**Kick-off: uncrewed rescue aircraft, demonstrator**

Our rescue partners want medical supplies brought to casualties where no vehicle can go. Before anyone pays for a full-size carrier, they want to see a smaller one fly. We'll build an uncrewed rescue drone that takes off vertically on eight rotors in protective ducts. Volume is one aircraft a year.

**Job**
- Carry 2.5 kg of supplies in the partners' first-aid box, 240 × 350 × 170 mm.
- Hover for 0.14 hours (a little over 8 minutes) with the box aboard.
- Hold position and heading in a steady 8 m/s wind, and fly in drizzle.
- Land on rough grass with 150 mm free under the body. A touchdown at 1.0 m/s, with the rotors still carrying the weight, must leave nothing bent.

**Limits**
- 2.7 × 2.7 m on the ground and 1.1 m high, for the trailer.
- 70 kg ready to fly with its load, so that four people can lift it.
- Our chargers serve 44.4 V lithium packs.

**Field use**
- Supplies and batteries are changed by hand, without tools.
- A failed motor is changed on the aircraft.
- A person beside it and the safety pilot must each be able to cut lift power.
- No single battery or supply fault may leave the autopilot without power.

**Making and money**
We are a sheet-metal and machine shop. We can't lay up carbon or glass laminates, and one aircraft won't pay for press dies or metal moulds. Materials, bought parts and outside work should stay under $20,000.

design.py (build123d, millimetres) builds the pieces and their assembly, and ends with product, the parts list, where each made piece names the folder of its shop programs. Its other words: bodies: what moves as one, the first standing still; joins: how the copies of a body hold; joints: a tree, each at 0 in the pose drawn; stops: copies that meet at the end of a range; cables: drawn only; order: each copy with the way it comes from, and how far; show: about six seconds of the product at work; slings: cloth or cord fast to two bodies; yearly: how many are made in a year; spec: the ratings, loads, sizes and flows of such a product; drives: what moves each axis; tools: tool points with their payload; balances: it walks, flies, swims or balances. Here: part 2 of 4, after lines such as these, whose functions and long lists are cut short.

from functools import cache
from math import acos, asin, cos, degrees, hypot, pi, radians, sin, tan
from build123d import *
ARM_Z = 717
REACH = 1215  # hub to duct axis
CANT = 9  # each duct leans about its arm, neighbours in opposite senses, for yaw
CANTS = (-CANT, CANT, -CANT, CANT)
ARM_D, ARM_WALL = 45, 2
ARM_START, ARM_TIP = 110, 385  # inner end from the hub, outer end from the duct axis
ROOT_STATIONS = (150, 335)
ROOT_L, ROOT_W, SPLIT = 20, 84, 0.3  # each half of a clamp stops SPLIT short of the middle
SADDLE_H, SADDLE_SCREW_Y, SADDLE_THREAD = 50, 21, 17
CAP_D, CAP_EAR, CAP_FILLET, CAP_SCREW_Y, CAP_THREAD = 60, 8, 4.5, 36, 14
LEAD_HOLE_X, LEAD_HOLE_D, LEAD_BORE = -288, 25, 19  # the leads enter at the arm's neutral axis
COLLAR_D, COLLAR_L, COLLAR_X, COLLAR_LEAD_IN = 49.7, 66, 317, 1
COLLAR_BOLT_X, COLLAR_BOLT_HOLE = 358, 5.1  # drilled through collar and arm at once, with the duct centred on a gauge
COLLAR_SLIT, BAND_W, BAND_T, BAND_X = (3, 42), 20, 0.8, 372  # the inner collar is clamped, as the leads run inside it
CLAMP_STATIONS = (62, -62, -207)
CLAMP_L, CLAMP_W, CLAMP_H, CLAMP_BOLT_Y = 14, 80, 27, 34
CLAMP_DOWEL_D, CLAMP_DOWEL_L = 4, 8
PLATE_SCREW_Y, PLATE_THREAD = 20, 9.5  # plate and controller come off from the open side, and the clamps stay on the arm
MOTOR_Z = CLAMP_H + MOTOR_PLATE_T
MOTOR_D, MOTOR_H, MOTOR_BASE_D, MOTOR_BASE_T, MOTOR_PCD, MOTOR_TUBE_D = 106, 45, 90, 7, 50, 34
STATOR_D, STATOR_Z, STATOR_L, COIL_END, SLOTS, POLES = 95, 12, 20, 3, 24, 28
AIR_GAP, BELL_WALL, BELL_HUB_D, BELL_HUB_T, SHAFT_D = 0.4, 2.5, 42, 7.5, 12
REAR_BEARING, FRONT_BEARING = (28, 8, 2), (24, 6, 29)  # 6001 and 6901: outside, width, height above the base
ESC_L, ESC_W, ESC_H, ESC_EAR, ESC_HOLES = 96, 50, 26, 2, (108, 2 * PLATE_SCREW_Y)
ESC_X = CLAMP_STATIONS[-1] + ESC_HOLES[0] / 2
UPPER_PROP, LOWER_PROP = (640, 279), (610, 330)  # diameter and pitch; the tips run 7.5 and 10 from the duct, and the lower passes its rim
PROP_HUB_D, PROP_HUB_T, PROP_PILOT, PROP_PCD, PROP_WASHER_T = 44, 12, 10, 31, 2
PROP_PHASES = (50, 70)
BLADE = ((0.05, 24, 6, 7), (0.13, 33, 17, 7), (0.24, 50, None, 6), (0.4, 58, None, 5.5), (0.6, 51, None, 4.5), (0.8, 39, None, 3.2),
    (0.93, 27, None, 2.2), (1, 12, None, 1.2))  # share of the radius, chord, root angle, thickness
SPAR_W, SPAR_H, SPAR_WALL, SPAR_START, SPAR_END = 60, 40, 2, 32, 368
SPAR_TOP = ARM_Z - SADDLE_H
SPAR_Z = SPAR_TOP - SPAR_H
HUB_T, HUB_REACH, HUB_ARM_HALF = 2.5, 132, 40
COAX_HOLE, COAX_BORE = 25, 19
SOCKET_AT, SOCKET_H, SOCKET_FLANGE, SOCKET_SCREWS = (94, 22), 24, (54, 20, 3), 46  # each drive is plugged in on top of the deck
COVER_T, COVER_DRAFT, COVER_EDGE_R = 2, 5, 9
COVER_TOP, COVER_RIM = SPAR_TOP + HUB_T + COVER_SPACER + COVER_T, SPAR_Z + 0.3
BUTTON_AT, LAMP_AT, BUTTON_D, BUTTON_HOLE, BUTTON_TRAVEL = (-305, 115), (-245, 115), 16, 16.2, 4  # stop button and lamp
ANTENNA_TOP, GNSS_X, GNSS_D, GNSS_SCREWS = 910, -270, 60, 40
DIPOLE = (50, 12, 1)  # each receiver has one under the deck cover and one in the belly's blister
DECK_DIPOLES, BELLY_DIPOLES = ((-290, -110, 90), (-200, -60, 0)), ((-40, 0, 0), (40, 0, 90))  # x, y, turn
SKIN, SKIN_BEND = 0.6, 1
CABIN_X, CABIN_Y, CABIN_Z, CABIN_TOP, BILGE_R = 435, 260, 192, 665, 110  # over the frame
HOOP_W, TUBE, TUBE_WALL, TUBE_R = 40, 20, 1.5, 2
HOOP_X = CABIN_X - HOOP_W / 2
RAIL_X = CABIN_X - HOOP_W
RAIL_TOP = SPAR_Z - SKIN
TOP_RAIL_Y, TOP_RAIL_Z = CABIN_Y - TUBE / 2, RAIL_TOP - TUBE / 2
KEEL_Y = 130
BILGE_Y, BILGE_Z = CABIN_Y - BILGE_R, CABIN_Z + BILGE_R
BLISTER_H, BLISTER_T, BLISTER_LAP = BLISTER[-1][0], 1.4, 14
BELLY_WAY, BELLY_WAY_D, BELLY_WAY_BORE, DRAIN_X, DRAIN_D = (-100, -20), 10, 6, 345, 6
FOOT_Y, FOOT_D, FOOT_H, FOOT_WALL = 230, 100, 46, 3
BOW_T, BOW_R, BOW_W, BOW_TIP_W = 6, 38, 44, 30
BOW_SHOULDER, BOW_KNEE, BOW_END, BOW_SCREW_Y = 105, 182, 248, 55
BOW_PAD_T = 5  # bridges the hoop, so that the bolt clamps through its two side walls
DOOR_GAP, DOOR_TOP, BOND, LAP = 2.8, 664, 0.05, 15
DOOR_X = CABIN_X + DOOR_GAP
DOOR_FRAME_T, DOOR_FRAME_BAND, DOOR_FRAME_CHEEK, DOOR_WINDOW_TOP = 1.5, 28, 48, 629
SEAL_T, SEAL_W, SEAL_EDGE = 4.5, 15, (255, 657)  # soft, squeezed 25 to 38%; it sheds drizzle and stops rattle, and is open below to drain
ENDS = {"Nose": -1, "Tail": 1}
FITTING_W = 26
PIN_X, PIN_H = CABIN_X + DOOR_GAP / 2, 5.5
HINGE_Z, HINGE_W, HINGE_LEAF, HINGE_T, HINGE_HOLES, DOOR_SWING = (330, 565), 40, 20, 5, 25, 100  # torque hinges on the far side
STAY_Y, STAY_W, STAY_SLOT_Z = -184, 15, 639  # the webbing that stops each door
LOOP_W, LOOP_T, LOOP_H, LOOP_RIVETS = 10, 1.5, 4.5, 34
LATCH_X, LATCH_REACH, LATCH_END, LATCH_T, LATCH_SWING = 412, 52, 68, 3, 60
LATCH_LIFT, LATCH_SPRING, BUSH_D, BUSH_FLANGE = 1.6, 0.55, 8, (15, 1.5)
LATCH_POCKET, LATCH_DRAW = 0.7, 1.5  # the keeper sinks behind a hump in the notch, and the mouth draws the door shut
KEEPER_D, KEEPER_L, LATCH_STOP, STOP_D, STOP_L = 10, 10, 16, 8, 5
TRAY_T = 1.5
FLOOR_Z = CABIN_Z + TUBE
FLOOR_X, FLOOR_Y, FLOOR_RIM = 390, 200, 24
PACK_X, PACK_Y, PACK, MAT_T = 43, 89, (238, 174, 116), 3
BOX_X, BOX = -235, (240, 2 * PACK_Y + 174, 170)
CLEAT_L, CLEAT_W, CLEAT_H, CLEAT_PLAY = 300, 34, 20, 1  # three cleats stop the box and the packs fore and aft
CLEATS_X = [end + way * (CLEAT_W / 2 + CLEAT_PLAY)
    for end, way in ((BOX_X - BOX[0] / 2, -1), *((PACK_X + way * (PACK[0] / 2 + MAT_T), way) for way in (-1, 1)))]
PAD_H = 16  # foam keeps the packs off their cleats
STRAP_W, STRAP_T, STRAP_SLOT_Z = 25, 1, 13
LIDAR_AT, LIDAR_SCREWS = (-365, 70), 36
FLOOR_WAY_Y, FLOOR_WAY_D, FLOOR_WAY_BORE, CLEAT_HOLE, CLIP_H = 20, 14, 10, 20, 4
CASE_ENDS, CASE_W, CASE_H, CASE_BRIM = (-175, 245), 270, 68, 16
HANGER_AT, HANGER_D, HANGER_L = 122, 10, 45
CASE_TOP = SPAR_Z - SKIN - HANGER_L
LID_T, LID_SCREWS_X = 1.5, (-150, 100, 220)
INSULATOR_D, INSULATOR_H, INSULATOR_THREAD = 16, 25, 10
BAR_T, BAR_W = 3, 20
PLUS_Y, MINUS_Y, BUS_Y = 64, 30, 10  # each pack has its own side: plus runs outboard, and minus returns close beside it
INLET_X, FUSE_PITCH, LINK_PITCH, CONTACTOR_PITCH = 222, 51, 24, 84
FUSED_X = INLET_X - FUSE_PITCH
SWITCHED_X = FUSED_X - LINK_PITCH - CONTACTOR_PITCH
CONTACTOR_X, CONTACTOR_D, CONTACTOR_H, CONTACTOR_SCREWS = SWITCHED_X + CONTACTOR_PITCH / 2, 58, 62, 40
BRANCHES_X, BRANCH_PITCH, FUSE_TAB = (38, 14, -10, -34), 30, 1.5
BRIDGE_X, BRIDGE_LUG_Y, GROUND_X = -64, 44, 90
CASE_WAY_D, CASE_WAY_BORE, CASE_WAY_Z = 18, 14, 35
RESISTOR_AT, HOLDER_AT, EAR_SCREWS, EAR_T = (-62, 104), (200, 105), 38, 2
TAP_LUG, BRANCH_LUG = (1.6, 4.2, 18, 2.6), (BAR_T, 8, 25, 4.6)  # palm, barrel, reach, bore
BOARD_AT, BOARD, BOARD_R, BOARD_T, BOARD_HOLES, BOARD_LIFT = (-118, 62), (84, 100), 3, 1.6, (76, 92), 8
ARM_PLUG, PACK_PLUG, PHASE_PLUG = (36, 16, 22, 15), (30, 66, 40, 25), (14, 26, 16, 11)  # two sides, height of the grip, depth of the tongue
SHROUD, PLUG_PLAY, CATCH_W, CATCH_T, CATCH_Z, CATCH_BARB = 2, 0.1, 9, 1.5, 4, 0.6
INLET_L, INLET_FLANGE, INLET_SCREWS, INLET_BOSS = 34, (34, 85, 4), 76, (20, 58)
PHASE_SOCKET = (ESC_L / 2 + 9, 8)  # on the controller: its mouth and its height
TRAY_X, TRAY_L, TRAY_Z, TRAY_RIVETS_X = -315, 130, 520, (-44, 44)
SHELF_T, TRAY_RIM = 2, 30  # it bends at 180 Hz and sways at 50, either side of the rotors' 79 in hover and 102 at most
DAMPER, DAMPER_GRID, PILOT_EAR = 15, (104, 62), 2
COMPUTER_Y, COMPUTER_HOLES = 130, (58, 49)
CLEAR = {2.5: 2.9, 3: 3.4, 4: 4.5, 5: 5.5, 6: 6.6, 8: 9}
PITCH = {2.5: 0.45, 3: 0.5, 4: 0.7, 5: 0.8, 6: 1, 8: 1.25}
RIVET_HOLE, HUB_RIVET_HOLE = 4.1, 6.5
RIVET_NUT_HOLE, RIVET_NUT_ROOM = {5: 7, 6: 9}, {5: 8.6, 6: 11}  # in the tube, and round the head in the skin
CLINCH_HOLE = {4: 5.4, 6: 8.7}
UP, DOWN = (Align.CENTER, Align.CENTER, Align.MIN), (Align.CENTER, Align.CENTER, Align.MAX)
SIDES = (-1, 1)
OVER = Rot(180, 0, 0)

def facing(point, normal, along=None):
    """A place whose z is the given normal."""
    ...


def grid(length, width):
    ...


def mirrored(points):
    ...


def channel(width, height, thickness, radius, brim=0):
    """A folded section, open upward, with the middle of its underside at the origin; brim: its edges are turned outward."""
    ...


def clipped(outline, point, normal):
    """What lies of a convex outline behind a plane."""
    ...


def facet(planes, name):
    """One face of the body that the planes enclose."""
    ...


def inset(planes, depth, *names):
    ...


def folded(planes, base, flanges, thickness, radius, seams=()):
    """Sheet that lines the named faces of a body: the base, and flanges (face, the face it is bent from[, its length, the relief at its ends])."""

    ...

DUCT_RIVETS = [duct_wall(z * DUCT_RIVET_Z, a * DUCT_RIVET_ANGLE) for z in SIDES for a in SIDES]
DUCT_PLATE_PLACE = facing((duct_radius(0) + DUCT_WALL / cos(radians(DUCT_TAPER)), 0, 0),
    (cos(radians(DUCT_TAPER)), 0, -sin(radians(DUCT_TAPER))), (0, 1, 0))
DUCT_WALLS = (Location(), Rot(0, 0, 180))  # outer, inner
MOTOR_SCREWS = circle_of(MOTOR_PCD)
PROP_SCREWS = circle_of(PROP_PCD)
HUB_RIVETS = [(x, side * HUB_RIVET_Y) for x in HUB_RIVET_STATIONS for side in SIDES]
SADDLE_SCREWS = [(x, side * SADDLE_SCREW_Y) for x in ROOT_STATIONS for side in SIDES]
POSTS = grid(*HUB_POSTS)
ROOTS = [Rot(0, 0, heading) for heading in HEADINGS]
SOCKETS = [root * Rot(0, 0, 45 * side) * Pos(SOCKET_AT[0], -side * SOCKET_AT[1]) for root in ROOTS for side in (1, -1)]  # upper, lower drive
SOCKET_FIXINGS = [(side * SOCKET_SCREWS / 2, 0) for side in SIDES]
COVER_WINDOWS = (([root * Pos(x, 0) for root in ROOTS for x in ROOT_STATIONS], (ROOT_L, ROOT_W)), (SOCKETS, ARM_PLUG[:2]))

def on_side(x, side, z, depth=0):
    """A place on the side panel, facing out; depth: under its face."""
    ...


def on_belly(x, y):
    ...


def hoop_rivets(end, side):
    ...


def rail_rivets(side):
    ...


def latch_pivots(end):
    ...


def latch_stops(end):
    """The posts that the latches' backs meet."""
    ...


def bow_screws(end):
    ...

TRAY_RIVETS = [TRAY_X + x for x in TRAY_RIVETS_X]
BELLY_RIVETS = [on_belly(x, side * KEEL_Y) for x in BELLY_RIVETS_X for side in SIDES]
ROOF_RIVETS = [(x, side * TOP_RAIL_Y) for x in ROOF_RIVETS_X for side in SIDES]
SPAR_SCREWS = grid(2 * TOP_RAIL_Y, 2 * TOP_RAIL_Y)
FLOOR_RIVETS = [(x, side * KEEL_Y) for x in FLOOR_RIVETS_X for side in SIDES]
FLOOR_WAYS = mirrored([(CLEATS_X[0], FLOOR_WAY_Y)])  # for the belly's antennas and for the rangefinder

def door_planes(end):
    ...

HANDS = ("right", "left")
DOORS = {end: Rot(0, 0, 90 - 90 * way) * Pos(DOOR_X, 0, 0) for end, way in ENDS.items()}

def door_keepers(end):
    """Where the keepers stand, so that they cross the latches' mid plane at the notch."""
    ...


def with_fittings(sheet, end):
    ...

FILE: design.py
def door_frame(end):
    lining = inset(inset(door_planes(end), SKIN + BOND, "side", "top", "chine", "bottom"), 0.5, "chine")
    flanges = [*((f"side {hand}", "back", DOOR_FRAME_CHEEK, 22) for hand in HANDS), ("top", "back", 22, 12), ("bottom", "back", 22, 12)]
    window = clipped(facet(inset(lining, DOOR_FRAME_BAND, "side", "chine", "bottom"), "back"), Vector(0, 0, DOOR_WINDOW_TOP),
        Vector(0, 0, 1))
    with BuildPart() as frame:
        add(with_fittings(folded(lining, "back", flanges, DOOR_FRAME_T, DOOR_FRAME_T), end))
        with BuildSketch(Plane.YZ) as opening:
            Polygon(*[(p.Y, p.Z) for p in window], align=None)
            fillet(opening.vertices(), 20)
            with Locations((ENDS[end] * STAY_Y, STAY_SLOT_Z)):
                SlotOverall(STAY_W + 6, 4)
        extrude(amount=DOOR_FRAME_T, both=True, mode=Mode.SUBTRACT)
    return frame.part


@cache
def make_nose_frame():
    return door_frame("Nose")


@cache
def make_tail_frame():
    return door_frame("Tail")


@cache
def make_door_seal():
    y, z = SEAL_EDGE
    with BuildPart() as seal:
        with BuildSketch(Plane.YZ) as outline:
            Polygon((y, BILGE_Z), (y, z), (-y, z), (-y, BILGE_Z), (SEAL_W - y, BILGE_Z), (SEAL_W - y, z - SEAL_W), (y - SEAL_W, z - SEAL_W),
                (y - SEAL_W, BILGE_Z), align=None)
            fillet(outline.vertices(), 3)
        extrude(amount=-SEAL_T)
    return seal.part


@cache
def make_latch():
    """The door's push holds the keeper in a pocket past the hump, and so turns the latch shut."""
    half, roof = FITTING_W / 2, KEEPER_D / 2
    near, crest, far = LATCH_REACH - roof - 0.3, LATCH_REACH + roof + 0.25, LATCH_REACH + roof + LATCH_POCKET
    hump, mouth = Vector(crest, 0).rotate(Axis.Z, -degrees(acos(crest / far))), crest + LATCH_DRAW
    with BuildPart() as latch:
        with BuildSketch() as outline:
            with Locations((-half, 0)):
                RectangleRounded(LATCH_END + half, FITTING_W, 4, align=(Align.MIN, Align.CENTER))
            Polygon((near, roof), (near, 0), (near - 3, -half), (mouth * cos(asin(half / mouth)), -half), hump, (far, 0), (far, roof),
                align=None, mode=Mode.SUBTRACT)
            fillet(outline.vertices().filter_by(lambda v: abs(v.Y - roof) < 0.01), 3)
            Circle(BUSH_D / 2, mode=Mode.SUBTRACT)
        extrude(amount=LATCH_T / 2, both=True)
    return latch.part


BUSH_L = LATCH_LIFT + LATCH_T + LATCH_SPRING
BUSH_PLAY, BUSH_BORE = 0.08, 5.3


@cache
def make_latch_bush():
    with BuildPart() as bush:
        Cylinder((BUSH_D - BUSH_PLAY) / 2, BUSH_L, align=UP)
        with Locations((0, 0, BUSH_L)):
            Cylinder(BUSH_FLANGE[0] / 2, BUSH_FLANGE[1], align=UP)
        chamfer(bush.edges().group_by(Axis.Z)[0], 0.3)
        Hole(BUSH_BORE / 2)
    return bush.part


# ---------------------------------------------------------------- power box (z points down from its back) and avionics tray

PLUS_INLETS, MINUS_INLETS = (mirrored([(INLET_X, y)]) for y in (PLUS_Y, MINUS_Y))
LINKS, SENSED = (mirrored([(FUSED_X, y)]) for y in (PLUS_Y, MINUS_Y))
CONTACTOR_INS, CONTACTOR_OUTS = (mirrored([(x, PLUS_Y)]) for x in (FUSED_X - LINK_PITCH, SWITCHED_X))
BRANCH_INS, BRANCH_OUTS, RETURNS = (mirrored([(x, y) for x in BRANCHES_X]) for y in (PLUS_Y, PLUS_Y + BRANCH_PITCH, BUS_Y))
GROUNDS, PRECHARGES = mirrored([(GROUND_X, BUS_Y)]), mirrored([(BRIDGE_X, BRIDGE_LUG_Y)])
PLUS_HOLES, MINUS_HOLES = CONTACTOR_OUTS + BRANCH_INS + PRECHARGES, SENSED + RETURNS + GROUNDS
# Every screw clamps copper to copper, on the brass insert of an insulator or on a nut that is clinched in the bar
INSULATORS = PLUS_INLETS + MINUS_INLETS + LINKS + SENSED + CONTACTOR_OUTS + BRANCH_OUTS + BRANCH_INS[3::4] + RETURNS[3::4]
PLUS_NUTS, MINUS_NUTS = ([at for at in holes if at not in INSULATORS] for holes in (PLUS_HOLES, MINUS_HOLES))
CONTACTOR_FIXINGS = mirrored([(CONTACTOR_X, PLUS_Y + side * CONTACTOR_SCREWS / 2) for side in SIDES])
BOARD_POSTS = mirrored([(BOARD_AT[0] + x, BOARD_AT[1] + y) for x, y in grid(*BOARD_HOLES)])
EAR_FIXINGS = mirrored([(x, y + side * EAR_SCREWS / 2) for x, y in (RESISTOR_AT, HOLDER_AT) for side in SIDES])
HANGERS = grid(2 * HANGER_AT, 2 * HANGER_AT)
LID_SCREWS = mirrored([(x, (CASE_W + CASE_BRIM) / 2 + 1) for x in LID_SCREWS_X])
BAR_Z = TRAY_T + INSULATOR_H
PACK_SOCKETS = [facing((CASE_ENDS[1], side * (PLUS_Y + MINUS_Y) / 2, BAR_Z + BAR_T / 2), (1, 0, 0), (0, 0, side)) for side in SIDES]
INLET_FIXINGS = mirrored([(0, INLET_SCREWS / 2)])
CASE_WAYS = [*(facing((x, side * CASE_W / 2, CASE_WAY_Z), (0, side, 0)) for side in SIDES for x in BRANCHES_X),
    *(facing((CASE_ENDS[0], side * BOARD_AT[1], CASE_WAY_Z), (-1, 0, 0)) for side in SIDES)]
CASE_L, CASE_X, CASE_CORNER = CASE_ENDS[1] - CASE_ENDS[0], sum(CASE_ENDS) / 2, 2 * TRAY_T + 0.5  # the open corners vent it


@cache
def make_power_box():
    with BuildPart() as box:
        with BuildSketch(Plane.YZ.offset(CASE_X)):
            add(channel(CASE_W, CASE_H, TRAY_T, TRAY_T, CASE_BRIM))
        extrude(amount=CASE_L / 2 - CASE_CORNER, both=True)
        with BuildSketch(Plane.XZ):
            with Locations((CASE_X, 0)):
                add(channel(CASE_L, CASE_H, TRAY_T, TRAY_T))
        extrude(amount=CASE_W / 2 - CASE_CORNER, both=True)
        for points, size in ((INSULATORS, CLEAR[6]), (HANGERS + CONTACTOR_FIXINGS, CLEAR[5]), (BOARD_POSTS + EAR_FIXINGS, CLEAR[3]),
            (LID_SCREWS, CLINCH_HOLE[4])):
            with Locations(*points):
                Hole(size / 2)
        with Locations(*CASE_WAYS):
            Hole(CASE_WAY_D / 2, TRAY_T)
        with BuildSketch(*map(Plane, PACK_SOCKETS)):
            RectangleRounded(INLET_BOSS[0] + 1, INLET_BOSS[1] + 1, 2.5)
            with Locations(*INLET_FIXINGS):
                Circle(CLEAR[4] / 2)
        extrude(amount=-TRAY_T, mode=Mode.SUBTRACT)
    return box.part


@cache
def make_power_lid():
    with BuildPart() as lid:
        with BuildSketch():
            with Locations((CASE_X, 0)):
                RectangleRounded(CASE_L, CASE_W + 2 * CASE_BRIM, 4)
            with Locations(*LID_SCREWS):
                Circle(CLEAR[5] / 2, mode=Mode.SUBTRACT)  # room to grow when warm
        extrude(amount=LID_T)
    return lid.part


def copper_bar(corners, holes, nuts):
    with BuildPart() as bar:
        with BuildSketch() as outline:
            Polygon(*corners, *[(x, -y) for x, y in reversed(corners)], align=None)
            fillet(outline.vertices(), 3)
            for at in holes:
                with Locations(at):
                    Circle((CLINCH_HOLE[6] if at in nuts else CLEAR[6]) / 2, mode=Mode.SUBTRACT)
        extrude(amount=BAR_T)
    return bar.part


@cache
def make_plus_busbar():
    half = BAR_W / 2
    return copper_bar([(BRIDGE_X + half, PLUS_Y - half), (SWITCHED_X + half, PLUS_Y - half), (SWITCHED_X + half, PLUS_Y + half),
        (BRIDGE_X - half, PLUS_Y + half)], PLUS_HOLES, PLUS_NUTS)


@cache
def make_minus_busbar():
    half = BAR_W / 2
    return copper_bar([(FUSED_X + half, MINUS_Y + half), (FUSED_X - half, MINUS_Y + half), (FUSED_X - half, BUS_Y + half),
        (BRANCHES_X[-1] - half, BUS_Y + half)], MINUS_HOLES, MINUS_NUTS)


@cache
def make_link_bar():
    half, nut = BAR_W / 2, (-LINK_PITCH, 0)
    return copper_bar([(half, half), (-LINK_PITCH - half, half)], [(0, 0), nut], [nut])


@cache
def make_supply_board():
    with BuildPart() as board:
        with BuildSketch():
            RectangleRounded(*BOARD, BOARD_R)
            with Locations(*grid(*BOARD_HOLES)):
                Circle(1.6, mode=Mode.SUBTRACT)
        extrude(amount=BOARD_T)
    return board.part


TRAY_Y = CABIN_Y - TUBE
DAMPERS = grid(*DAMPER_GRID)
COMPUTER_SCREWS = [(x, COMPUTER_Y + y) for x, y in grid(*COMPUTER_HOLES)]


@cache
def make_avionics_tray():
    height = RAIL_TOP - 1 - TRAY_Z
    planes = {"base": Plane((0, 0, 0), z_dir=(0, 0, -1)), "lid": Plane.XY.offset(height)}
    for side, hand in zip(SIDES, HANDS):
        planes |= {f"hanger {hand}": Plane((0, side * TRAY_Y, 0), z_dir=(0, side, 0)),
            f"rim {hand}": Plane((side * TRAY_L / 2, 0, 0), z_dir=(side, 0, 0))}
    with BuildPart() as tray:
        add(folded(planes, "base", [*((f"rim {hand}", "base", TRAY_RIM, 6) for hand in HANDS),
            *((f"hanger {hand}", "base", height - 0.5, 6) for hand in HANDS)], SHELF_T, SHELF_T))
        for places, size in ((DAMPERS, CLEAR[4]), (COMPUTER_SCREWS, CLEAR[2.5])):
            with Locations(*places):
                Hole(size / 2, 2 * SHELF_T)
        with BuildSketch(Plane.XZ):
            with Locations(*[(x, TOP_RAIL_Z - TRAY_Z) for x in TRAY_RIVETS_X]):
                Circle(RIVET_HOLE / 2 + 0.05)
            with Locations((0, height / 2 - 4)):
                RectangleRounded(TRAY_L - 60, height - 50, 12)
        extrude(amount=TRAY_Y, both=True, mode=Mode.SUBTRACT)
    return tray.part




def block(size, radius=2, holes=(), thread=3, deep=5):
    """A case that stands on z = 0, with tapped holes in its underside."""
    with BuildPart() as case:
        with BuildSketch():
            RectangleRounded(size[0], size[1], radius)
        extrude(amount=size[2])
        for at in holes:
            with Locations(at):
                Hole(thread / 2, deep)
    return case.part


def keyway(size, play=0):
    """The section of a plug's tongue: one corner is cut, so that it goes in one way only."""
    with BuildSketch() as section:
        Rectangle(size[0] - 2 * (SHROUD + play), size[1] - 2 * (SHROUD + play))
        chamfer(section.vertices().sort_by_distance((*size[:2], 0))[0], 3)
    return section.sketch


def socket_room(size):
    """What a plug needs of its socket, whose mouth is at z = 0: the tongue's hollow, and a groove for each catch."""
    with BuildPart() as room:
        extrude(keyway(size), -size[3] - 1)
        with Locations(*[(0, side * size[1] / 2, -CATCH_Z) for side in SIDES]):
            Box(CATCH_W + 1, 2 * CATCH_BARB + 0.4, 3, align=DOWN)
    return room.part


def latched_plug(size):
    """Its catches rock on a web when their upper ends are squeezed."""
    side, arm, hook = size[1] / 2, size[1] / 2 + 1, -CATCH_Z - PLUG_PLAY
    with BuildPart() as plug:
        add(block(size[:3]))
        extrude(keyway(size, PLUG_PLAY), -size[3])
        with BuildSketch(Plane.YZ):
            Polygon((side, 9), (side, 7), (arm, 7), (arm, hook), (side - CATCH_BARB, hook), (arm, hook - 4), (arm + CATCH_T, hook - 4),
                (arm + CATCH_T, size[2]), (arm, size[2]), (arm, 9), align=None)
            mirror(about=Plane.YZ)
        extrude(amount=CATCH_W / 2, both=True)
    return plug.part


@cache
def make_motor_base():
    with BuildPart() as base:
        with BuildSketch():
            Circle(MOTOR_BASE_D / 2)
            with PolarLocations(31, 4):
                Circle(10, mode=Mode.SUBTRACT)
            with Locations(*MOTOR_SCREWS):
                Circle(2, mode=Mode.SUBTRACT)
        extrude(amount=MOTOR_BASE_T)
        Cylinder(MOTOR_TUBE_D / 2, FRONT_BEARING[1] + FRONT_BEARING[2], align=UP)
        Hole(FRONT_BEARING[0] / 2 - 1.5)  # the lip between the two seats
        Hole(REAR_BEARING[0] / 2, REAR_BEARING[1] + REAR_BEARING[2])
        with Locations((0, 0, FRONT_BEARING[1] + FRONT_BEARING[2])):
            Hole(FRONT_BEARING[0] / 2, FRONT_BEARING[1])
    return base.part


@cache
def make_motor_stator():
    yoke = STATOR_D / 2 - 18
    with BuildPart() as stator:
        with BuildSketch(Plane.XY.offset(STATOR_Z)):  # laminations: yoke and teeth on a spoked carrier
            Circle(STATOR_D / 2)
            with PolarLocations(STATOR_D / 2, SLOTS, 180 / SLOTS):
                Rectangle(30, 1.6, mode=Mode.SUBTRACT)
            with PolarLocations((yoke + MOTOR_TUBE_D / 2) / 2, 8):
                Circle(4, mode=Mode.SUBTRACT)
            Circle(MOTOR_TUBE_D / 2, mode=Mode.SUBTRACT)
        extrude(amount=STATOR_L)
        with Locations((0, 0, STATOR_Z + STATOR_L / 2)):
            with PolarLocations(yoke + 9.5, SLOTS):
                Box(12, 6.4, STATOR_L + 2 * COIL_END)  # a coil on each tooth
    return stator.part


def motor_bearing(outside, width, height):
    middle = (outside + SHAFT_D) / 4
    with BuildPart() as bearing:
        with Locations((0, 0, height + width / 2)):
            Cylinder(outside / 2, width)
            Hole(SHAFT_D / 2)
        for z in (height, height + width - 0.4):  # the shields lie between the rings
            with BuildSketch(Plane.XY.offset(z)):
                Circle(middle + width / 5)
                Circle(middle - width / 8, mode=Mode.SUBTRACT)
            extrude(amount=0.4, mode=Mode.SUBTRACT)
    return bearing.part


@cache
def make_motor_rear_bearing():
    return motor_bearing(*REAR_BEARING)


@cache
def make_motor_front_bearing():
    return motor_bearing(*FRONT_BEARING)


@cache
def make_motor_bell():
    r, hub, under, shaft = MOTOR_D / 2, BELL_HUB_D / 2, MOTOR_H - BELL_HUB_T, SHAFT_D / 2 - 0.02
    skirt, pilot = STATOR_Z - COIL_END, MOTOR_H + PROP_HUB_T + PROP_WASHER_T
    front, rear = FRONT_BEARING[1] + FRONT_BEARING[2] + 0.05, REAR_BEARING[2] - 0.05
    with BuildPart() as bell:
        with BuildSketch(Plane.XZ):
            Polygon((0, 0.8), (shaft + 1.8, 0.8), (shaft + 1.8, rear), (shaft, rear), (shaft, front), (shaft + 1.8, front),
                (shaft + 1.8, under), (hub, under), (hub, MOTOR_H - 4),
                    (r - BELL_WALL, under - 2), (r - BELL_WALL, skirt), (r, skirt), (r, under), (hub, MOTOR_H),
                    (PROP_PILOT / 2 - 0.02, MOTOR_H),
                    (PROP_PILOT / 2 - 0.02, pilot - 0.5), (PROP_PILOT / 2 - 0.5, pilot), (0, pilot), align=None)
        revolve(axis=Axis.Z)
        with BuildSketch(Plane.XY.offset(MOTOR_H)):
            with PolarLocations(37, 6):
                RectangleRounded(20, 24, 6)  # air windows between six spokes
        extrude(amount=-12, mode=Mode.SUBTRACT)
        with Locations(*[(*at, MOTOR_H) for at in PROP_SCREWS]):
            Hole(2, BELL_HUB_T)
    return bell.part


@cache
def make_motor_magnets():
    with BuildPart() as ring:
        with BuildSketch(Plane.XY.offset(STATOR_Z)):
            Circle(MOTOR_D / 2 - BELL_WALL)
            Circle(STATOR_D / 2 + AIR_GAP, mode=Mode.SUBTRACT)
            with PolarLocations(STATOR_D / 2 + AIR_GAP, POLES):
                Rectangle(4, 1.8, mode=Mode.SUBTRACT)
        extrude(amount=STATOR_L)
    return ring.part


def propeller(diameter, pitch, hand):
    """Two blades that lift along z when they turn by hand: 1 counter-clockwise from above, -1 clockwise."""
    with BuildPart() as prop:
        for share, chord, angle, thick in BLADE:
            r = share * diameter / 2
            twist = angle or degrees(asin(pitch / hypot(pitch, radians(360) * r)))
            foil = [(0.5, 0), (0.44, 0.45), (0.2, 0.8), (-0.15, 0.6), (-0.5, 0)], [(-0.5, 0), (-0.1, -0.05), (0.3, -0.22), (0.46, -0.18),
                (0.5, 0)]
            with BuildSketch(Plane.YZ.offset(r)):
                with BuildLine():
                    for face in foil:
                        Spline([Vector(hand * u * chord, (v - 0.3) * thick).rotate(Axis.Z, hand * twist) for u, v in face])
                make_face()
        blade = loft()
        add(blade.rotate(Axis.Z, 180))
        Cylinder(PROP_HUB_D / 2, PROP_HUB_T)
        Hole(PROP_PILOT / 2, PROP_HUB_T)
        with Locations(*PROP_SCREWS):
            Hole(2.1, PROP_HUB_T)
    return prop.part


@cache
def make_upper_propeller_cw():
    return propeller(*UPPER_PROP, -1)


@cache
def make_upper_propeller_ccw():
    return propeller(*UPPER_PROP, 1)


@cache
def make_lower_propeller_cw():
    return propeller(*LOWER_PROP, -1)


@cache
def make_lower_propeller_ccw():
    return propeller(*LOWER_PROP, 1)


PHASE_MOUTH = Pos(PHASE_SOCKET[0], 0, PHASE_SOCKET[1]) * Rot(0, 90, 0)


@cache
def make_speed_controller():
    with BuildPart() as esc:
        add(block((ESC_L, ESC_W, ESC_H), 4))
        with Locations((0, 0, ESC_H)):
            with GridLocations(0, 6, 1, 7):
                Box(ESC_L, 4, 14, mode=Mode.SUBTRACT)  # fins
        with BuildSketch():
            with Locations(*mirrored([(0, PLATE_SCREW_Y)])):
                RectangleRounded(ESC_HOLES[0] + 10, ESC_W - ESC_HOLES[1], 2)
            with Locations(*grid(*ESC_HOLES)):
                Circle(CLEAR[4] / 2, mode=Mode.SUBTRACT)
        extrude(amount=ESC_EAR)
        with Locations(PHASE_MOUTH * OVER):
            add(block((*PHASE_PLUG[:2], PHASE_PLUG[3] + 3)))
        with Locations(PHASE_MOUTH):
            add(socket_room(PHASE_PLUG), mode=Mode.SUBTRACT)
    return esc.part


@cache
def make_phase_plug():
    return latched_plug(PHASE_PLUG)


def grommet(hole, bore, wall, rim=1.5, lip=2):
    with BuildPart() as ring:
        with Locations((0, 0, lip / 2), (0, 0, -wall - lip / 2)):
            Cylinder(hole / 2 + rim, lip)
        fillet(ring.edges(), 0.4 * lip)
        Cylinder(hole / 2, wall, align=DOWN)
        Hole(bore / 2, 10)
        rims = ring.edges().filter_by(GeomType.CIRCLE).filter_by(lambda edge: abs(edge.radius - bore / 2) < 0.01).sort_by(Axis.Z)
        fillet([rims[0], rims[-1]], 0.2 * lip)
    return ring.part


@cache
def make_box_grommet():
    return grommet(CASE_WAY_D, CASE_WAY_BORE, TRAY_T)


@cache
def make_belly_grommet():
    return grommet(BELLY_WAY_D, BELLY_WAY_BORE, 1, lip=1.5)


@cache
def make_coax_grommet():
    return grommet(COAX_HOLE, COAX_BORE, HUB_T, 2)


@cache
def make_floor_grommet():
    return grommet(FLOOR_WAY_D, FLOOR_WAY_BORE, TRAY_T)


@cache
def make_lead_clip():
    with BuildPart() as clip:
        add(block((12, 12, 1.5)))
        Box(6, 8, CLIP_H + 3, align=UP)
        with Locations(Location((0, 0, CLIP_H), (90, 0, 0))):
            Hole(1.7)
        with Locations((0, 0, CLIP_H)):
            Box(2.2, 8, 3, align=UP, mode=Mode.SUBTRACT)
    return clip.part


@cache
def make_arm_bush():
    with BuildPart() as bush:
        Cylinder(ARM_D / 2, 2, align=DOWN)
        Cylinder(ARM_D / 2 - ARM_WALL - 0.8, 10, align=UP)
        with Locations(*[(0, 0, z) for z in (2.5, 5.5, 8.5)]):
            Cylinder(ARM_D / 2 - ARM_WALL + 0.04, 0.9)  # ribs, as they lie pressed in the tube
        Hole(ARM_D / 2 - ARM_WALL - 2)
        fillet(bush.edges().group_by(Axis.Z)[0].sort_by(SortBy.RADIUS)[0], 1.5)
    return bush.part


BAND_EYE, BAND_BOLT = (13, 10), (COLLAR_D / 2 + 4, 17)  # the bolt's line, and the face under its head


@cache
def make_collar_clamp():
    """A band with two eyes, one of them tapped; z runs along the collar."""
    x, y = BAND_BOLT
    with BuildPart() as clamp:
        with BuildSketch():
            Circle(COLLAR_D / 2 + BAND_T)
            with Locations(*mirrored([(x, y - BAND_EYE[1] / 2)])):
                RectangleRounded(*BAND_EYE, 1.4)
            with Locations((x, 0)):
                Rectangle(BAND_W, 2 * (y - BAND_EYE[1]), mode=Mode.SUBTRACT)
            Circle(COLLAR_D / 2, mode=Mode.SUBTRACT)
        extrude(amount=BAND_W / 2, both=True)
        for side, size in zip(SIDES, (6, CLEAR[6])):
            with Locations(facing((x, side * y, 0), (0, side, 0))):
                Hole(size / 2, BAND_EYE[1])
    return clamp.part


def panel_unit(rise, depth):
    """Collar and barrel of a unit for a 16 mm hole, with its panel's face at z = 0."""
    with BuildPart() as unit:
        Cylinder(BUTTON_D / 2 + 2, rise, align=UP)
        fillet(unit.edges().sort_by(Axis.Z)[-1], rise / 4)
        Cylinder(BUTTON_D / 2, depth, align=DOWN)
    return unit.part


BUTTON_DEPTH, BUTTON_COLLAR, BUTTON_STEM = 28, 5, 13


@cache
def make_stop_button():
    with BuildPart() as button:
        add(panel_unit(BUTTON_COLLAR, BUTTON_DEPTH))
        with Locations((0, 0, BUTTON_COLLAR)):
            Hole(BUTTON_STEM / 2 + 0.05, BUTTON_COLLAR + 2 * BUTTON_TRAVEL + 1)
    return button.part


@cache
def make_stop_head():
    with BuildPart() as head:
        with Locations((0, 0, BUTTON_COLLAR + BUTTON_TRAVEL)):
            Cylinder(15, 14, align=UP)
            fillet(head.edges().sort_by(Axis.Z)[-1], 7)
            Cylinder(BUTTON_STEM / 2, BUTTON_COLLAR + 2 * BUTTON_TRAVEL, align=DOWN)
    return head.part


@cache
def make_bus_lamp():
    return panel_unit(9, BUTTON_DEPTH)


@cache
def make_antenna():
    top = ANTENNA_TOP - COVER_TOP
    with BuildPart() as whip:
        with BuildSketch(Plane.XZ):
            Polygon((0, -9), (3, -9), (3, 0), (7, 0), (7, 26), (6, 30), (6, 70), (2.5, top - 2), (1.5, top), (0, top), align=None)
        revolve(axis=Axis.Z)
    return whip.part


@cache
def make_satellite_receiver():
    with BuildPart() as puck:
        Cylinder(GNSS_D / 2, 17, align=UP)
        fillet(puck.edges().sort_by(Axis.Z)[-1], 8)
        with GridLocations(0, GNSS_SCREWS, 1, 2):
            Hole(1.5, 6)
    return puck.part


def hinge_leaf(way, knuckles):
    """One leaf with its knuckles (middle, length); the pin runs along y."""
    root = PIN_H + 0.3
    with BuildPart() as leaf:
        with BuildSketch():
            with Locations((way * (HINGE_LEAF + root) / 2, 0)):
                RectangleRounded(HINGE_LEAF - root, HINGE_W, 2)
            for y, length in knuckles:
                with Locations((way * (root + 3) / 2, y)):
                    Rectangle(root + 1, length)
            with Locations(*mirrored([(way * HINGE_HOLES / 2, HINGE_HOLES / 2)])):
                Circle(RIVET_HOLE / 2, mode=Mode.SUBTRACT)
        extrude(amount=HINGE_T)
        for y, length in knuckles:
            with Locations(Location((0, y, PIN_H), (90, 0, 0))):
                Cylinder(PIN_H - 0.1, length)
    return leaf.part


@cache
def make_fixed_hinge_leaf():
    with BuildPart() as leaf:
        add(hinge_leaf(-1, [(side * (HINGE_W / 2 - 5), 10) for side in SIDES]))
        with Locations(Location((0, 0, PIN_H), (90, 0, 0))):
            Cylinder(2.5, HINGE_W)
    return leaf.part


@cache
def make_moving_hinge_leaf():
    with BuildPart() as leaf:
        add(hinge_leaf(1, [(0, HINGE_W / 2 - 0.2)]))
        with Locations(Location((0, 0, PIN_H), (90, 0, 0))):
            Hole(2.52)
    return leaf.part


@cache
def make_header_plug():
    with BuildPart() as plug:
        add(block((HOOP_W, TUBE, 2), TUBE_R))
        bore = (HOOP_W - 2 * TUBE_WALL, TUBE - 2 * TUBE_WALL)
        with Locations(*[(0, 0, z) for z in (-3, -6, -9, -12)]):
            add(block((bore[0] + 0.08, bore[1] + 0.08, 0.9), TUBE_R - TUBE_WALL + 0.04))  # ribs, as they lie pressed in the tube
        with Locations((0, 0, -13)):
            add(block((bore[0] - 2.4, bore[1] - 2.4, 13), 0.5))
            add(block((bore[0] - 5.6, bore[1] - 5.6, 13), 0.5), mode=Mode.SUBTRACT)
    return plug.part


@cache
def make_battery():
    with BuildPart() as pack:
        Box(*PACK, align=UP)
        fillet(pack.edges(), 6)
        with BuildSketch(Plane.XY.offset(PACK[2] / 2)):  # the handle, toward the tail door
            with Locations((PACK[0] / 2, 0)):
                RectangleRounded(60, 110, 20)
                RectangleRounded(56, 106, 18, mode=Mode.SUBTRACT)
        extrude(amount=10, both=True)
    return pack.part


@cache
def make_supply_box():
    with BuildPart() as box:
        Box(*BOX, align=UP)
        fillet(box.edges(), 6)
        with BuildSketch(Plane.XY.offset(BOX[2] - 35)):  # the lid's joint
            RectangleRounded(BOX[0], BOX[1], 6)
            RectangleRounded(BOX[0] - 3, BOX[1] - 3, 4.5, mode=Mode.SUBTRACT)
        extrude(amount=1, mode=Mode.SUBTRACT)
    return box.part


def strap(half, height):
    """Webbing over a load; each end is an eye, sewn round the bar above a slot in the floor's rim."""
    inner, outer, slot = FLOOR_Y - TRAY_T, FLOOR_Y, STRAP_SLOT_Z + 2
    lining = [(half - 3.5, height), (half, height - 3.5), (inner - STRAP_T, FLOOR_RIM + 4), (inner - STRAP_T, slot - STRAP_T)]
    face = [(half - 3, height + STRAP_T), (half + STRAP_T, height - 3), (outer + STRAP_T, FLOOR_RIM), (outer + STRAP_T, slot - STRAP_T)]
    with BuildPart() as web:
        with BuildSketch(Plane.YZ):
            Polygon((0, height), *lining, *face[::-1], (0, height + STRAP_T), align=None)
            Polygon((inner, slot), (outer, slot), (outer, FLOOR_RIM), (inner, FLOOR_RIM), align=None, mode=Mode.SUBTRACT)
            mirror(about=Plane.YZ)
        extrude(amount=STRAP_W / 2, both=True)
        with Locations((0, 0, height)):
            add(block((STRAP_W + 8, 44, 9), 4))  # the cam buckle
    return web.part


@cache
def make_battery_strap():
    return strap(PACK_Y + PACK[1] / 2, TRAY_T + MAT_T + PACK[2])


@cache
def make_box_strap():
    return strap(BOX[1] / 2, TRAY_T + BOX[2])


@cache
def make_stay_loop():
    foot, bar = LOOP_RIVETS / 2 + 5, STAY_W / 2 + 1
    with BuildPart() as loop:
        with BuildSketch(Plane.YZ):
            Polygon((0, LOOP_H - LOOP_T), (bar, LOOP_H - LOOP_T), (bar + 1.5, 0), (foot, 0), (foot, LOOP_T), (bar + 2.5, LOOP_T),
                (bar + 1, LOOP_H), (0, LOOP_H), align=None)
            mirror(about=Plane.YZ)
        extrude(amount=LOOP_W / 2, both=True)
        with GridLocations(0, LOOP_RIVETS, 1, 2):
            Hole(RIVET_HOLE / 2)
    return loop.part


@cache
def make_door_stay():
    """Webbing that hangs in a bight while the door is shut; its eyes are sewn round the header's loop and a bar of the door's frame."""
    loop, frame = (HOOP_X - DOOR_X, CABIN_TOP - TUBE - LOOP_H), (DOOR_FRAME_T / 2, DOOR_WINDOW_TOP)
    fixed, moving = (Vector(u + DOOR_GAP / 2, STAY_Y - CABIN_Y - SKIN - PIN_H, z) for u, z in (loop, frame))
    taut, r = (fixed - moving.rotate(Axis.Z, DOOR_SWING)).length, (frame[0] - loop[0]) / 2
    low = (loop[1] + frame[1] + pi * r - taut) / 2
    with BuildPart() as web:
        with BuildSketch(Plane.XZ):
            with Locations((loop[0] + r, low)):
                Circle(r + STRAP_T / 2)
                Circle(r - STRAP_T / 2, mode=Mode.SUBTRACT)
                Rectangle(4 * r, 2 * r, align=UP[1:], mode=Mode.SUBTRACT)
            for (u, z), width, height in ((loop, LOOP_W, LOOP_T), (frame, DOOR_FRAME_T, STAY_SLOT_Z - 2 - DOOR_WINDOW_TOP)):
                with Locations((u, low)):
                    Rectangle(STRAP_T, z - low, align=UP[1:])
                with Locations((u, z + height / 2)):
                    Rectangle(width + 2 * STRAP_T, height + 2 * STRAP_T)
                    Rectangle(width, height, mode=Mode.SUBTRACT)
        extrude(amount=STAY_W / 2, both=True)
    return web.part


SOCKET_TAIL = SPAR_H + 2 * HUB_T + 3


@cache
def make_arm_socket():
    """It stands on the upper hub plate, and its potted tail takes the leads through both plates."""
    with BuildPart() as socket:
        with Locations((0, 0, -SOCKET_TAIL)):
            add(block((*ARM_PLUG[:2], SOCKET_TAIL + SOCKET_H)))
        add(block(SOCKET_FLANGE))
        with Locations(*SOCKET_FIXINGS):
            Hole(CLEAR[3] / 2)
        with Locations((0, 0, SOCKET_H)):
            add(socket_room(ARM_PLUG), mode=Mode.SUBTRACT)
    return socket.part


@cache
def make_arm_plug():
    return latched_plug(ARM_PLUG)


@cache
def make_battery_socket():
    """It is screwed to the box's rear wall, and its two copper tabs lie on insulators inside."""
    reach = CASE_ENDS[1] - INLET_X
    with BuildPart() as socket:
        add(block((*PACK_PLUG[:2], INLET_L)))
        add(block(INLET_FLANGE))
        with Locations(OVER):
            add(block((*INLET_BOSS, 8)))
        with Locations(*INLET_FIXINGS):
            Hole(CLEAR[4] / 2)
        with BuildSketch(Plane.YZ):
            with GridLocations(PLUS_Y - MINUS_Y, 0, 2, 1):
                Rectangle(BAR_W, reach + BAR_W / 2, align=DOWN[1:])
                with Locations((0, -reach)):
                    Circle(CLEAR[6] / 2, mode=Mode.SUBTRACT)
        extrude(amount=BAR_T / 2, both=True)
        with Locations((0, 0, INLET_L)):
            add(socket_room(PACK_PLUG), mode=Mode.SUBTRACT)
    return socket.part


@cache
def make_battery_plug():
    return latched_plug(PACK_PLUG)


@cache
def make_insulator():
    with BuildPart() as post:
        Cylinder(INSULATOR_D / 2, INSULATOR_H, align=UP)
        with Locations((0, 0, 0), (0, 0, INSULATOR_H)):
            Hole(3, INSULATOR_THREAD)
    return post.part

def cable_lug(thickness, barrel, reach, bore):
    palm, neck = 12, 12
    with BuildPart() as lug:
        with BuildSketch():
            Circle(palm / 2)
            Rectangle(palm / 2 + 1, palm, align=(Align.MIN, Align.CENTER))
            Circle(3.2, mode=Mode.SUBTRACT)
        extrude(amount=thickness)
        for x, width, height, radius in ((palm / 2 + 1, palm, thickness, 0.3), (neck, barrel, barrel, barrel / 2 - 0.1)):
            with BuildSketch(Plane.YZ.offset(x)):
                RectangleRounded(width, height, radius, align=UP[1:])
        loft()
        with BuildSketch(Plane.YZ.offset(neck)):
            with Locations((0, barrel / 2)):
                Circle(barrel / 2 - 0.05)
                Circle(bore / 2, mode=Mode.SUBTRACT)
        extrude(amount=reach - neck)
    return lug.part


@cache
def make_cable_lug():
    return cable_lug(*TAP_LUG)


@cache
def make_branch_lug():
    return cable_lug(*BRANCH_LUG)


def bridge(pitch, width, thickness, body):
    """A part that is bolted across two terminals by its flat tabs."""
    with BuildPart() as part:
        add(block((pitch + width, width, thickness), 3))
        with GridLocations(pitch, 0, 2, 1):
            Hole(CLEAR[6] / 2)
        if body:
            add(block(body))
    return part.part


@cache
def make_contactor():
    with BuildPart() as contactor:
        Cylinder(CONTACTOR_D / 2, CONTACTOR_H, align=UP)
        fillet(contactor.edges().sort_by(Axis.Z)[-1], 5)
        with GridLocations(0, CONTACTOR_SCREWS, 1, 2):
            Hole(2.5, 9)
        with Locations((0, 0, INSULATOR_H + BAR_T)):
            add(bridge(CONTACTOR_PITCH, BAR_W, BAR_T, None))
    return contactor.part


SENSOR = (26, 24, 18)


@cache
def make_current_sensor():
    return bridge(FUSE_PITCH, BAR_W, BAR_T, SENSOR)


@cache
def make_fuse():
    return bridge(FUSE_PITCH, 16, FUSE_TAB, (26, 18, 10))


@cache
def make_branch_fuse():
    return bridge(BRANCH_PITCH, 12, FUSE_TAB, (15, 13, 8))


def eared(height):
    with BuildPart() as case:
        add(block((27, 16, height)))
        add(block((EAR_SCREWS + 8, 16, EAR_T)))
        with GridLocations(EAR_SCREWS, 0, 2, 1):
            Hole(CLEAR[3] / 2)
    return case.part


@cache
def make_precharge_resistor():
    return eared(14)


@cache
def make_fuse_holder():
    return eared(22)


@cache
def make_autopilot():
    with BuildPart() as pilot:
        add(block((DAMPER_GRID[0] + 14, DAMPER_GRID[1] + 14, PILOT_EAR), 6))
        with Locations(*DAMPERS):
            Hole(CLEAR[4] / 2)
        add(block((94, 44, 17), 3))  # carrier with the sockets
        with Locations((-12, 0)):
            add(block((38, 38, 33), 3))  # inertial sensors and barometer
    return pilot.part


@cache
def make_damper():
    with BuildPart() as damper:
        Cylinder(DAMPER / 2, DAMPER, align=UP)
        with Locations((0, 0, 0), (0, 0, DAMPER)):
            Hole(2, 5.5)
    return damper.part


@cache
def make_computer():
    with BuildPart() as computer:
        with Locations(*grid(*COMPUTER_HOLES)):
            Cylinder(3, 7, align=UP)
            Hole(1.25, 6)
        with Locations((10, 0, 7)):
            add(block((85, 56, 1.6), 3))
        with Locations(*[(43, y, 8.6) for y in (-18, 0, 18)]):
            Box(19, 15, 15, align=UP)  # USB and network sockets
        with Locations((-5, 0, 8.6)):
            Box(36, 36, 3, align=UP)
            with GridLocations(0, 5.6, 1, 7):
                Box(36, 1.6, 12, align=UP)  # heat sink
    return computer.part


@cache
def make_converter():
    return block((50, 30, 14))


@cache
def make_telemetry_radio():
    return block((57, 30, 13))


@cache
def make_receiver():
    return block((40, 24, 11))


@cache
def make_receiver_antenna():
    return block(DIPOLE, 1)


@cache
def make_rangefinder():
    with BuildPart() as lidar:
        add(block((26, LIDAR_SCREWS + 10, 16), 4, [(0, side * LIDAR_SCREWS / 2) for side in SIDES], 3, 7))
        with GridLocations(0, 10, 1, 2):
            Hole(4, 1)  # the two lenses
    return lidar.part


# ---------------------------------------------------------------- standard parts

SOCKET_HEAD = {2.5: (4.5, 2), 3: (5.5, 2.5), 4: (7, 3), 5: (8.5, 4), 6: (10, 5), 8: (13, 6)}  # ISO 4762: head, key
BUTTON_HEAD = {3: (5.7, 2), 4: (7.6, 2.5), 5: (9.5, 3), 6: (10.5, 4)}  # ISO 7380


@cache
def make_screw(size, length, button=False):
    head, key = (BUTTON_HEAD if button else SOCKET_HEAD)[size]
    height, lead = 0.55 * size if button else size, min(0.12 * size, 0.6)
    crown = [(head / 2, 0.15 * height), (0.45 * head, 0.4 * height), (0.34 * head, 0.78 * height),
        (0.24 * head, height)] if button else [(head / 2, 0.9 * height), (0.45 * head, height)]
    with BuildPart() as screw:
        with BuildSketch(Plane.XZ):
            Polygon((0, -length), (size / 2 - lead, -length), (size / 2, lead - length), (size / 2, 0), (head / 2, 0), *crown, (0, height),
                align=None)
        revolve(axis=Axis.Z)
        with BuildSketch(Plane.XY.offset(height)):
            RegularPolygon(key / 2, 6, major_radius=False)
        extrude(amount=-0.55 * height, mode=Mode.SUBTRACT)
    return screw.part


@cache
def make_nut(size, flats, height, insert=0):
    with BuildPart() as nut:
        with BuildSketch():
            RegularPolygon(flats / 2, 6, major_radius=False)
        extrude(amount=height)
        if insert:
            Cylinder(0.46 * flats, height + insert, align=UP)
        Hole(size / 2)
    return nut.part


@cache
def make_ring(bore, outside, height, below=0):
    with BuildPart() as ring:
        with Locations((0, 0, -below)):
            Cylinder(outside / 2, height, align=UP)
        Hole(bore / 2)
    return ring.part


@cache
def make_dowel(size, length):
    with BuildPart() as pin:
        Cylinder(size / 2, length, align=UP)
        chamfer(pin.edges().filter_by(GeomType.CIRCLE), size / 10)
    return pin.part


BLIND_RIVET = {4: (8.4, 0.59, 1.7, 5.8, 2.45), 6.4: (13.4, 0.94, 2.7, 9.3, 3.9)}  # ISO 15977: head, rim, crown, bulb, mandrel


@cache
def make_rivet(size, grip):
    """A dome-head blind rivet as set, with what stays in it of its mandrel."""
    head, rim, crown, bulb, mandrel = BLIND_RIVET[size]
    tail = -grip - size
    with BuildPart() as rivet:
        with BuildSketch(Plane.XZ):
            with BuildLine():
                Polyline((head / 2, rim), (head / 2, 0), (size / 2, 0), (size / 2, -grip))
                Spline((size / 2, -grip), (bulb / 2, -grip - 0.4 * size), (0.54 * size, tail), tangents=((1, 0), (-0.2, -1)))
                Polyline((0.54 * size, tail), (0.46 * size, tail), (0.46 * size, tail - 0.2 * size), (0.28 * size, tail - 0.4 * size),
                    (0, tail - 0.4 * size), (0, 0.3 * crown), (mandrel / 2, 0.3 * crown), (mandrel / 2, crown))
                ThreePointArc((mandrel / 2, crown), (0.32 * head, rim + 0.72 * (crown - rim)), (head / 2, rim))
            make_face()
        revolve(axis=Axis.Z)
    return rivet.part


RIVET_NUT = {5: (7.9, 5.6, 6.4, 11.9), 6: (9.9, 7.2, 7.4, 13.9)}  # head, bore of the neck, start and end of the thread


@cache
def make_rivet_nut(size):
    head, neck, start, end = RIVET_NUT[size]
    with BuildPart() as nut:
        Cylinder(head / 2, SKIN, align=UP)
        Cylinder(RIVET_NUT_HOLE[size] / 2 - 0.05, end, align=DOWN)
        Hole(size / 2)
        Hole(neck / 2, start)
    return nut.part


@cache
def make_disc_spring():
    """DIN 2093 C 16 at its working height; free, it stands 0.9 high."""
    bore, outside, thickness = 4.1, 8, 0.4
    with BuildPart() as disc:
        with BuildSketch(Plane.XZ):
            Polygon((outside, 0), (outside, thickness), (bore, LATCH_SPRING), (bore, LATCH_SPRING - thickness), align=None)
        revolve(axis=Axis.Z)
    return disc.part


@cache
def make_clinch_nut(size, outside, height):
    with BuildPart() as nut:
        Cylinder(outside / 2, height, align=UP)
        Cylinder(CLINCH_HOLE[size] / 2, 0.9, align=DOWN)
        Hole(size / 2)
    return nut.part


@cache
def make_standoff(size, flats, height, stud, deep):
    pitch = PITCH[size]
    with BuildPart() as standoff:
        Cylinder(0.59 * flats, height, align=UP)
        chamfer(standoff.edges().filter_by(GeomType.CIRCLE), 0.08 * flats)
        with BuildSketch():
            RegularPolygon(flats / 2, 6, major_radius=False, rotation=30)
        extrude(amount=height, mode=Mode.INTERSECT)
        with Locations((0, 0, height)):
            Hole(size / 2, deep)
        Cylinder(size / 2 - 0.65 * pitch, 1.5 * pitch, align=DOWN)  # undercut
        with Locations((0, 0, -1.5 * pitch)):
            Cylinder(size / 2, stud - 1.5 * pitch, align=DOWN)
        chamfer(standoff.edges().group_by(Axis.Z)[0], 0.6 * pitch)
    return standoff.part


# ---------------------------------------------------------------- where the copies stand


def each(places, points, z=0, turn=Location()):
    return [place * Pos(*at, z) * turn for place in places for at in points]


def level_at(points, z, turn=Location()):
    return [Pos(*at, z) * turn for at in points]


def lifted(places, z, turn=Location()):
    return [place * Pos(0, 0, z) * turn for place in places]


STATIONS = [root * Pos(REACH, 0, ARM_Z) * Rot(cant, 0, 0) for root, cant in zip(ROOTS, CANTS)]
LEVELS = [station * level for station in STATIONS for level in (Location(), OVER)]  # upper and lower motor of each duct
SPINS = [way * cant // CANT for cant in CANTS for way in (1, -1)]  # the upper rotor's torque and the cant yaw the same way
MOTORS = [level * Pos(0, 0, MOTOR_Z) for level in LEVELS]
BELLS = [motor * Rot(0, 0, PROP_PHASES[n % 2]) for n, motor in enumerate(MOTORS)]
PROPS = [bell * Pos(0, 0, MOTOR_H + PROP_HUB_T / 2) * Rot(180 * (n % 2), 0, 0) for n, bell in enumerate(BELLS)]
SADDLES = [root * Pos(x, 0, ARM_Z) for root in ROOTS for x in ROOT_STATIONS]
ALONG = Rot(0, 90, 0)  # lays a turned piece along x
POWER = Pos(0, 0, CASE_TOP) * OVER
INSIDE, BARS, TABS = (POWER * Pos(0, 0, z) for z in (TRAY_T, BAR_Z, BAR_Z + BAR_T))
BOARDS = each([INSIDE], mirrored([BOARD_AT]), BOARD_LIFT)
INLETS = [POWER * socket for socket in PACK_SOCKETS]
DECK = Pos(0, 0, COVER_TOP)
ARM_SOCKETS = lifted(SOCKETS, SPAR_TOP + HUB_T)
CLAMPS = each(LEVELS, [(x, 0) for x in CLAMP_STATIONS])
BANDS = each([station * DUCT_WALLS[1] for station in STATIONS], [(BAND_X, 0)], 0, ALONG)
CONTROLLERS = each(MOTORS, [(ESC_X, 0)])
TRAY = Pos(TRAY_X, 0, TRAY_Z)
SHELF = TRAY * Pos(0, 0, SHELF_T)
PIVOTS = [pivot for end in ENDS for pivot in latch_pivots(end)]
STOP_POSTS = [stop for end in ENDS for stop in latch_stops(end)]
KEEPERS = [DOORS[end] * keeper for end in ENDS for keeper in door_keepers(end)]
BOW_SCREWS = [screw for end in ENDS for screw in bow_screws(end)]
BOW_PADS = grid(2 * HOOP_X, 2 * BOW_SCREW_Y)
STAY_LOOPS = [Pos(way * HOOP_X, STAY_Y, CABIN_TOP - TUBE) * OVER for way in SIDES]
LEAD_CLIPS = [*(clip for side in SIDES for clip in (Pos(CLEATS_X[0], side * 90, FLOOR_Z + 2 * TRAY_T),
    *(facing((-RAIL_X, side * TOP_RAIL_Y, z), (1, 0, 0), (0, 1, 0)) for z in (340, 500)))), Pos(-240, -FLOOR_WAY_Y, CABIN_Z) * Rot(0, 0, 90)]


def outboard(place, points, z=0):
    """Places whose x points to the nearer side of the box."""
    return [place * Pos(x, y, z) * Rot(0, 0, 90 if y > 0 else -90) for x, y in points]


TAP_LUGS, GROUND_LUGS, PRECHARGE_LUGS = outboard(TABS, LINKS, FUSE_TAB), each([TABS], GROUNDS, 0, Rot(0, 0, 180)), outboard(TABS, PRECHARGES)
PLUS_LUGS, MINUS_LUGS = outboard(BARS, BRANCH_OUTS), outboard(TABS, RETURNS)
BUS_SCREWS = ((PLUS_INLETS + BRANCH_INS + BRANCH_OUTS, FUSE_TAB), (LINKS, FUSE_TAB + TAP_LUG[0]), (GROUNDS + PRECHARGES, TAP_LUG[0]),
    (MINUS_INLETS + SENSED + CONTACTOR_INS + CONTACTOR_OUTS + RETURNS, BAR_T))  # joints, and what lies on their bar
FEET = grid(2 * HOOP_X, 2 * FOOT_Y)
DOOR_GRIP = SKIN + BOND + DOOR_FRAME_T
HUB_FACES = (Pos(0, 0, SPAR_Z - HUB_T) * OVER, Pos(0, 0, SPAR_TOP + HUB_T))

PLACES = {
    "Nose hoop": [Pos(-HOOP_X, 0, 0)],
    "Tail hoop": [Pos(HOOP_X, 0, 0)],
    "Top rail": [Rot(0, 0, turn) * Pos(0, TOP_RAIL_Y, TOP_RAIL_Z) for turn in (180, 0)],
    "Keel rail": [Pos(0, side * KEEL_Y, CABIN_Z + TUBE / 2) for side in SIDES],
    "Header": [Pos(way * HOOP_X, 0, CABIN_TOP - TUBE / 2) for way in SIDES],
    "Header plug": [on_side(way * HOOP_X, side, CABIN_TOP - TUBE / 2, SKIN) for way in SIDES for side in SIDES],
    "Stay loop": STAY_LOOPS,
    "Loop rivet": each(STAY_LOOPS, [(0, side * LOOP_RIVETS / 2) for side in SIDES], LOOP_T),
    "Rivet nut": level_at(SPAR_SCREWS, RAIL_TOP),
    "Floor": [Pos(0, 0, FLOOR_Z)],
    "Floor cleat": [Pos(x, 0, FLOOR_Z + TRAY_T) for x in CLEATS_X],
    "Cleat pad": [facing((x + way * CLEAT_W / 2, 0, FLOOR_Z + TRAY_T + CLEAT_H - PAD_H / 2), (way, 0, 0), (0, 0, 1))
        for x, way in zip(CLEATS_X[1:], (1, -1))],
    "Cleat rivet": level_at(FLOOR_RIVETS[:6], FLOOR_Z + 2 * TRAY_T),
    "Floor grommet": level_at(FLOOR_WAYS, FLOOR_Z + TRAY_T),
    "Lead clip": LEAD_CLIPS,
    "Belly panel": [Location()],
    "Belly grommet": level_at([BELLY_WAY], CABIN_Z),
    "Belly blister": [on_belly(0, 0) * Pos(0, 0, BOND)],
    "Latch side panel": [Location()],
    "Hinge side panel": [Location()],
    "Roof panel": [Pos(0, 0, RAIL_TOP)],
    "Deck seal": [Pos(0, 0, SPAR_Z)],
    "Skin rivet": BELLY_RIVETS + [rivet for side in SIDES
        for rivet in rail_rivets(side) + hoop_rivets("Nose", side) + hoop_rivets("Tail", side)] + level_at(ROOF_RIVETS, SPAR_Z),
    "Floor rivet": level_at(FLOOR_RIVETS[6:], FLOOR_Z + TRAY_T),
    "Tray rivet": [facing((x, side * (TRAY_Y - SHELF_T), TOP_RAIL_Z), (0, -side, 0)) for side in SIDES for x in TRAY_RIVETS],
    "Landing bow": [Pos(way * HOOP_X, 0, 0) for way in SIDES],
    "Bow bolt": lifted(BOW_SCREWS, BOW_T),
    "Bow pad": level_at(BOW_PADS, FLOOR_Z),
    "Bow nut": level_at(BOW_PADS, FLOOR_Z + BOW_PAD_T),
    "Foot": level_at(FEET, 0),
    "Foot insert": level_at(FEET, FOOT_H),
    "Foot screw, nylon patch": level_at(FEET, FOOT_H + BOW_T),
    "Spar": lifted(ROOTS, SPAR_Z + SPAR_H / 2),
    "Hub plate": [Pos(0, 0, SPAR_Z - HUB_T), Pos(0, 0, SPAR_TOP)],
    "Hub rivet": [root * face * Pos(*at) for face in HUB_FACES for root in ROOTS for at in HUB_RIVETS],
    "Hanger rivet nut": level_at(HANGERS, SPAR_Z, OVER),
    "Arm socket": ARM_SOCKETS,
    "Socket screw": each(ARM_SOCKETS, SOCKET_FIXINGS, SOCKET_FLANGE[2]),
    "Socket nut": each(ARM_SOCKETS, SOCKET_FIXINGS, -HUB_T, OVER),
    "Arm plug": lifted(ARM_SOCKETS, SOCKET_H),
    "Coax grommet": list(HUB_FACES),
    "Root saddle": SADDLES,
    "Saddle screw, thread lock": each(ROOTS, SADDLE_SCREWS, SPAR_TOP - SPAR_WALL, OVER),
    "Spar screw, thread lock": level_at(SPAR_SCREWS, SPAR_Z + SPAR_WALL),
    "Root dowel": lifted(SADDLES[::2], -SADDLE_H),
    "Root cap": SADDLES,
    "Cap screw, thread lock": each(SADDLES, [(0, side * CAP_SCREW_Y) for side in SIDES], SPLIT + CAP_EAR),
    "Cover standoff": level_at(POSTS, SPAR_TOP + HUB_T),
    "Standoff nut, thread lock": level_at(POSTS, SPAR_TOP, OVER),
    "Deck cover": [Pos(0, 0, COVER_RIM)],
    "Cover screw, nylon patch": level_at(POSTS, COVER_TOP),
    "Saddle seal": lifted(COVER_WINDOWS[0][0], COVER_TOP),
    "Socket seal": lifted(SOCKETS, COVER_TOP),
    "Stop button": each([DECK], [BUTTON_AT]),
    "Stop head": each([DECK], [BUTTON_AT]),
    "Bus lamp": each([DECK], [LAMP_AT]),
    "Ring nut": each([DECK], [BUTTON_AT, LAMP_AT], -COVER_T, OVER),
    "Antenna": [Pos(0, 0, COVER_TOP)],
    "Antenna washer": [Pos(0, 0, COVER_TOP - COVER_T) * OVER],
    "Antenna nut": [Pos(0, 0, COVER_TOP - COVER_T - 0.5) * OVER],
    "Receiver antenna": [*(Pos(x, y, COVER_TOP - COVER_T) * Rot(0, 0, turn) * OVER for x, y, turn in DECK_DIPOLES),
        *(Pos(x, y, CABIN_Z - SKIN - BOND - BLISTER_H) * Rot(0, 0, turn) for x, y, turn in BELLY_DIPOLES)],
    "Satellite receiver": [Pos(GNSS_X, 0, COVER_TOP)],
    "Left-hand arm": STATIONS[::2],
    "Right-hand arm": STATIONS[1::2],
    "Arm sleeve": [saddle * ALONG for saddle in SADDLES],
    "Arm grommet": [level * Pos(LEAD_HOLE_X, 0, 0) * Rot(-90, 0, 0) for level in LEVELS],
    "Arm bush": each(STATIONS, [(ARM_START - REACH, 0)], 0, ALONG),
    "Duct": STATIONS,
    "Duct plate": [station * wall * DUCT_PLATE_PLACE for station in STATIONS for wall in DUCT_WALLS],
    "Duct rivet": [station * wall * rivet for station in STATIONS for wall in DUCT_WALLS for rivet in DUCT_RIVETS],
    "Outer collar": each(STATIONS, [(COLLAR_X, 0)], 0, ALONG),
    "Inner collar": each([station * DUCT_WALLS[1] for station in STATIONS], [(COLLAR_X, 0)], 0, ALONG),
    "Collar clamp": BANDS,
    "Band screw, thread lock": [band * facing((*BAND_BOLT, 0), (0, 1, 0)) for band in BANDS],
    "Collar bolt": each(STATIONS, [(COLLAR_BOLT_X, 0)], COLLAR_D / 2),
    "Collar nut": each(STATIONS, [(COLLAR_BOLT_X, 0)], -COLLAR_D / 2, OVER),
    "Motor clamp": CLAMPS,
    "Clamp dowel": each(STATIONS, [(x, 0) for x in CLAMP_STATIONS], CLAMP_H - CLAMP_DOWEL_L),
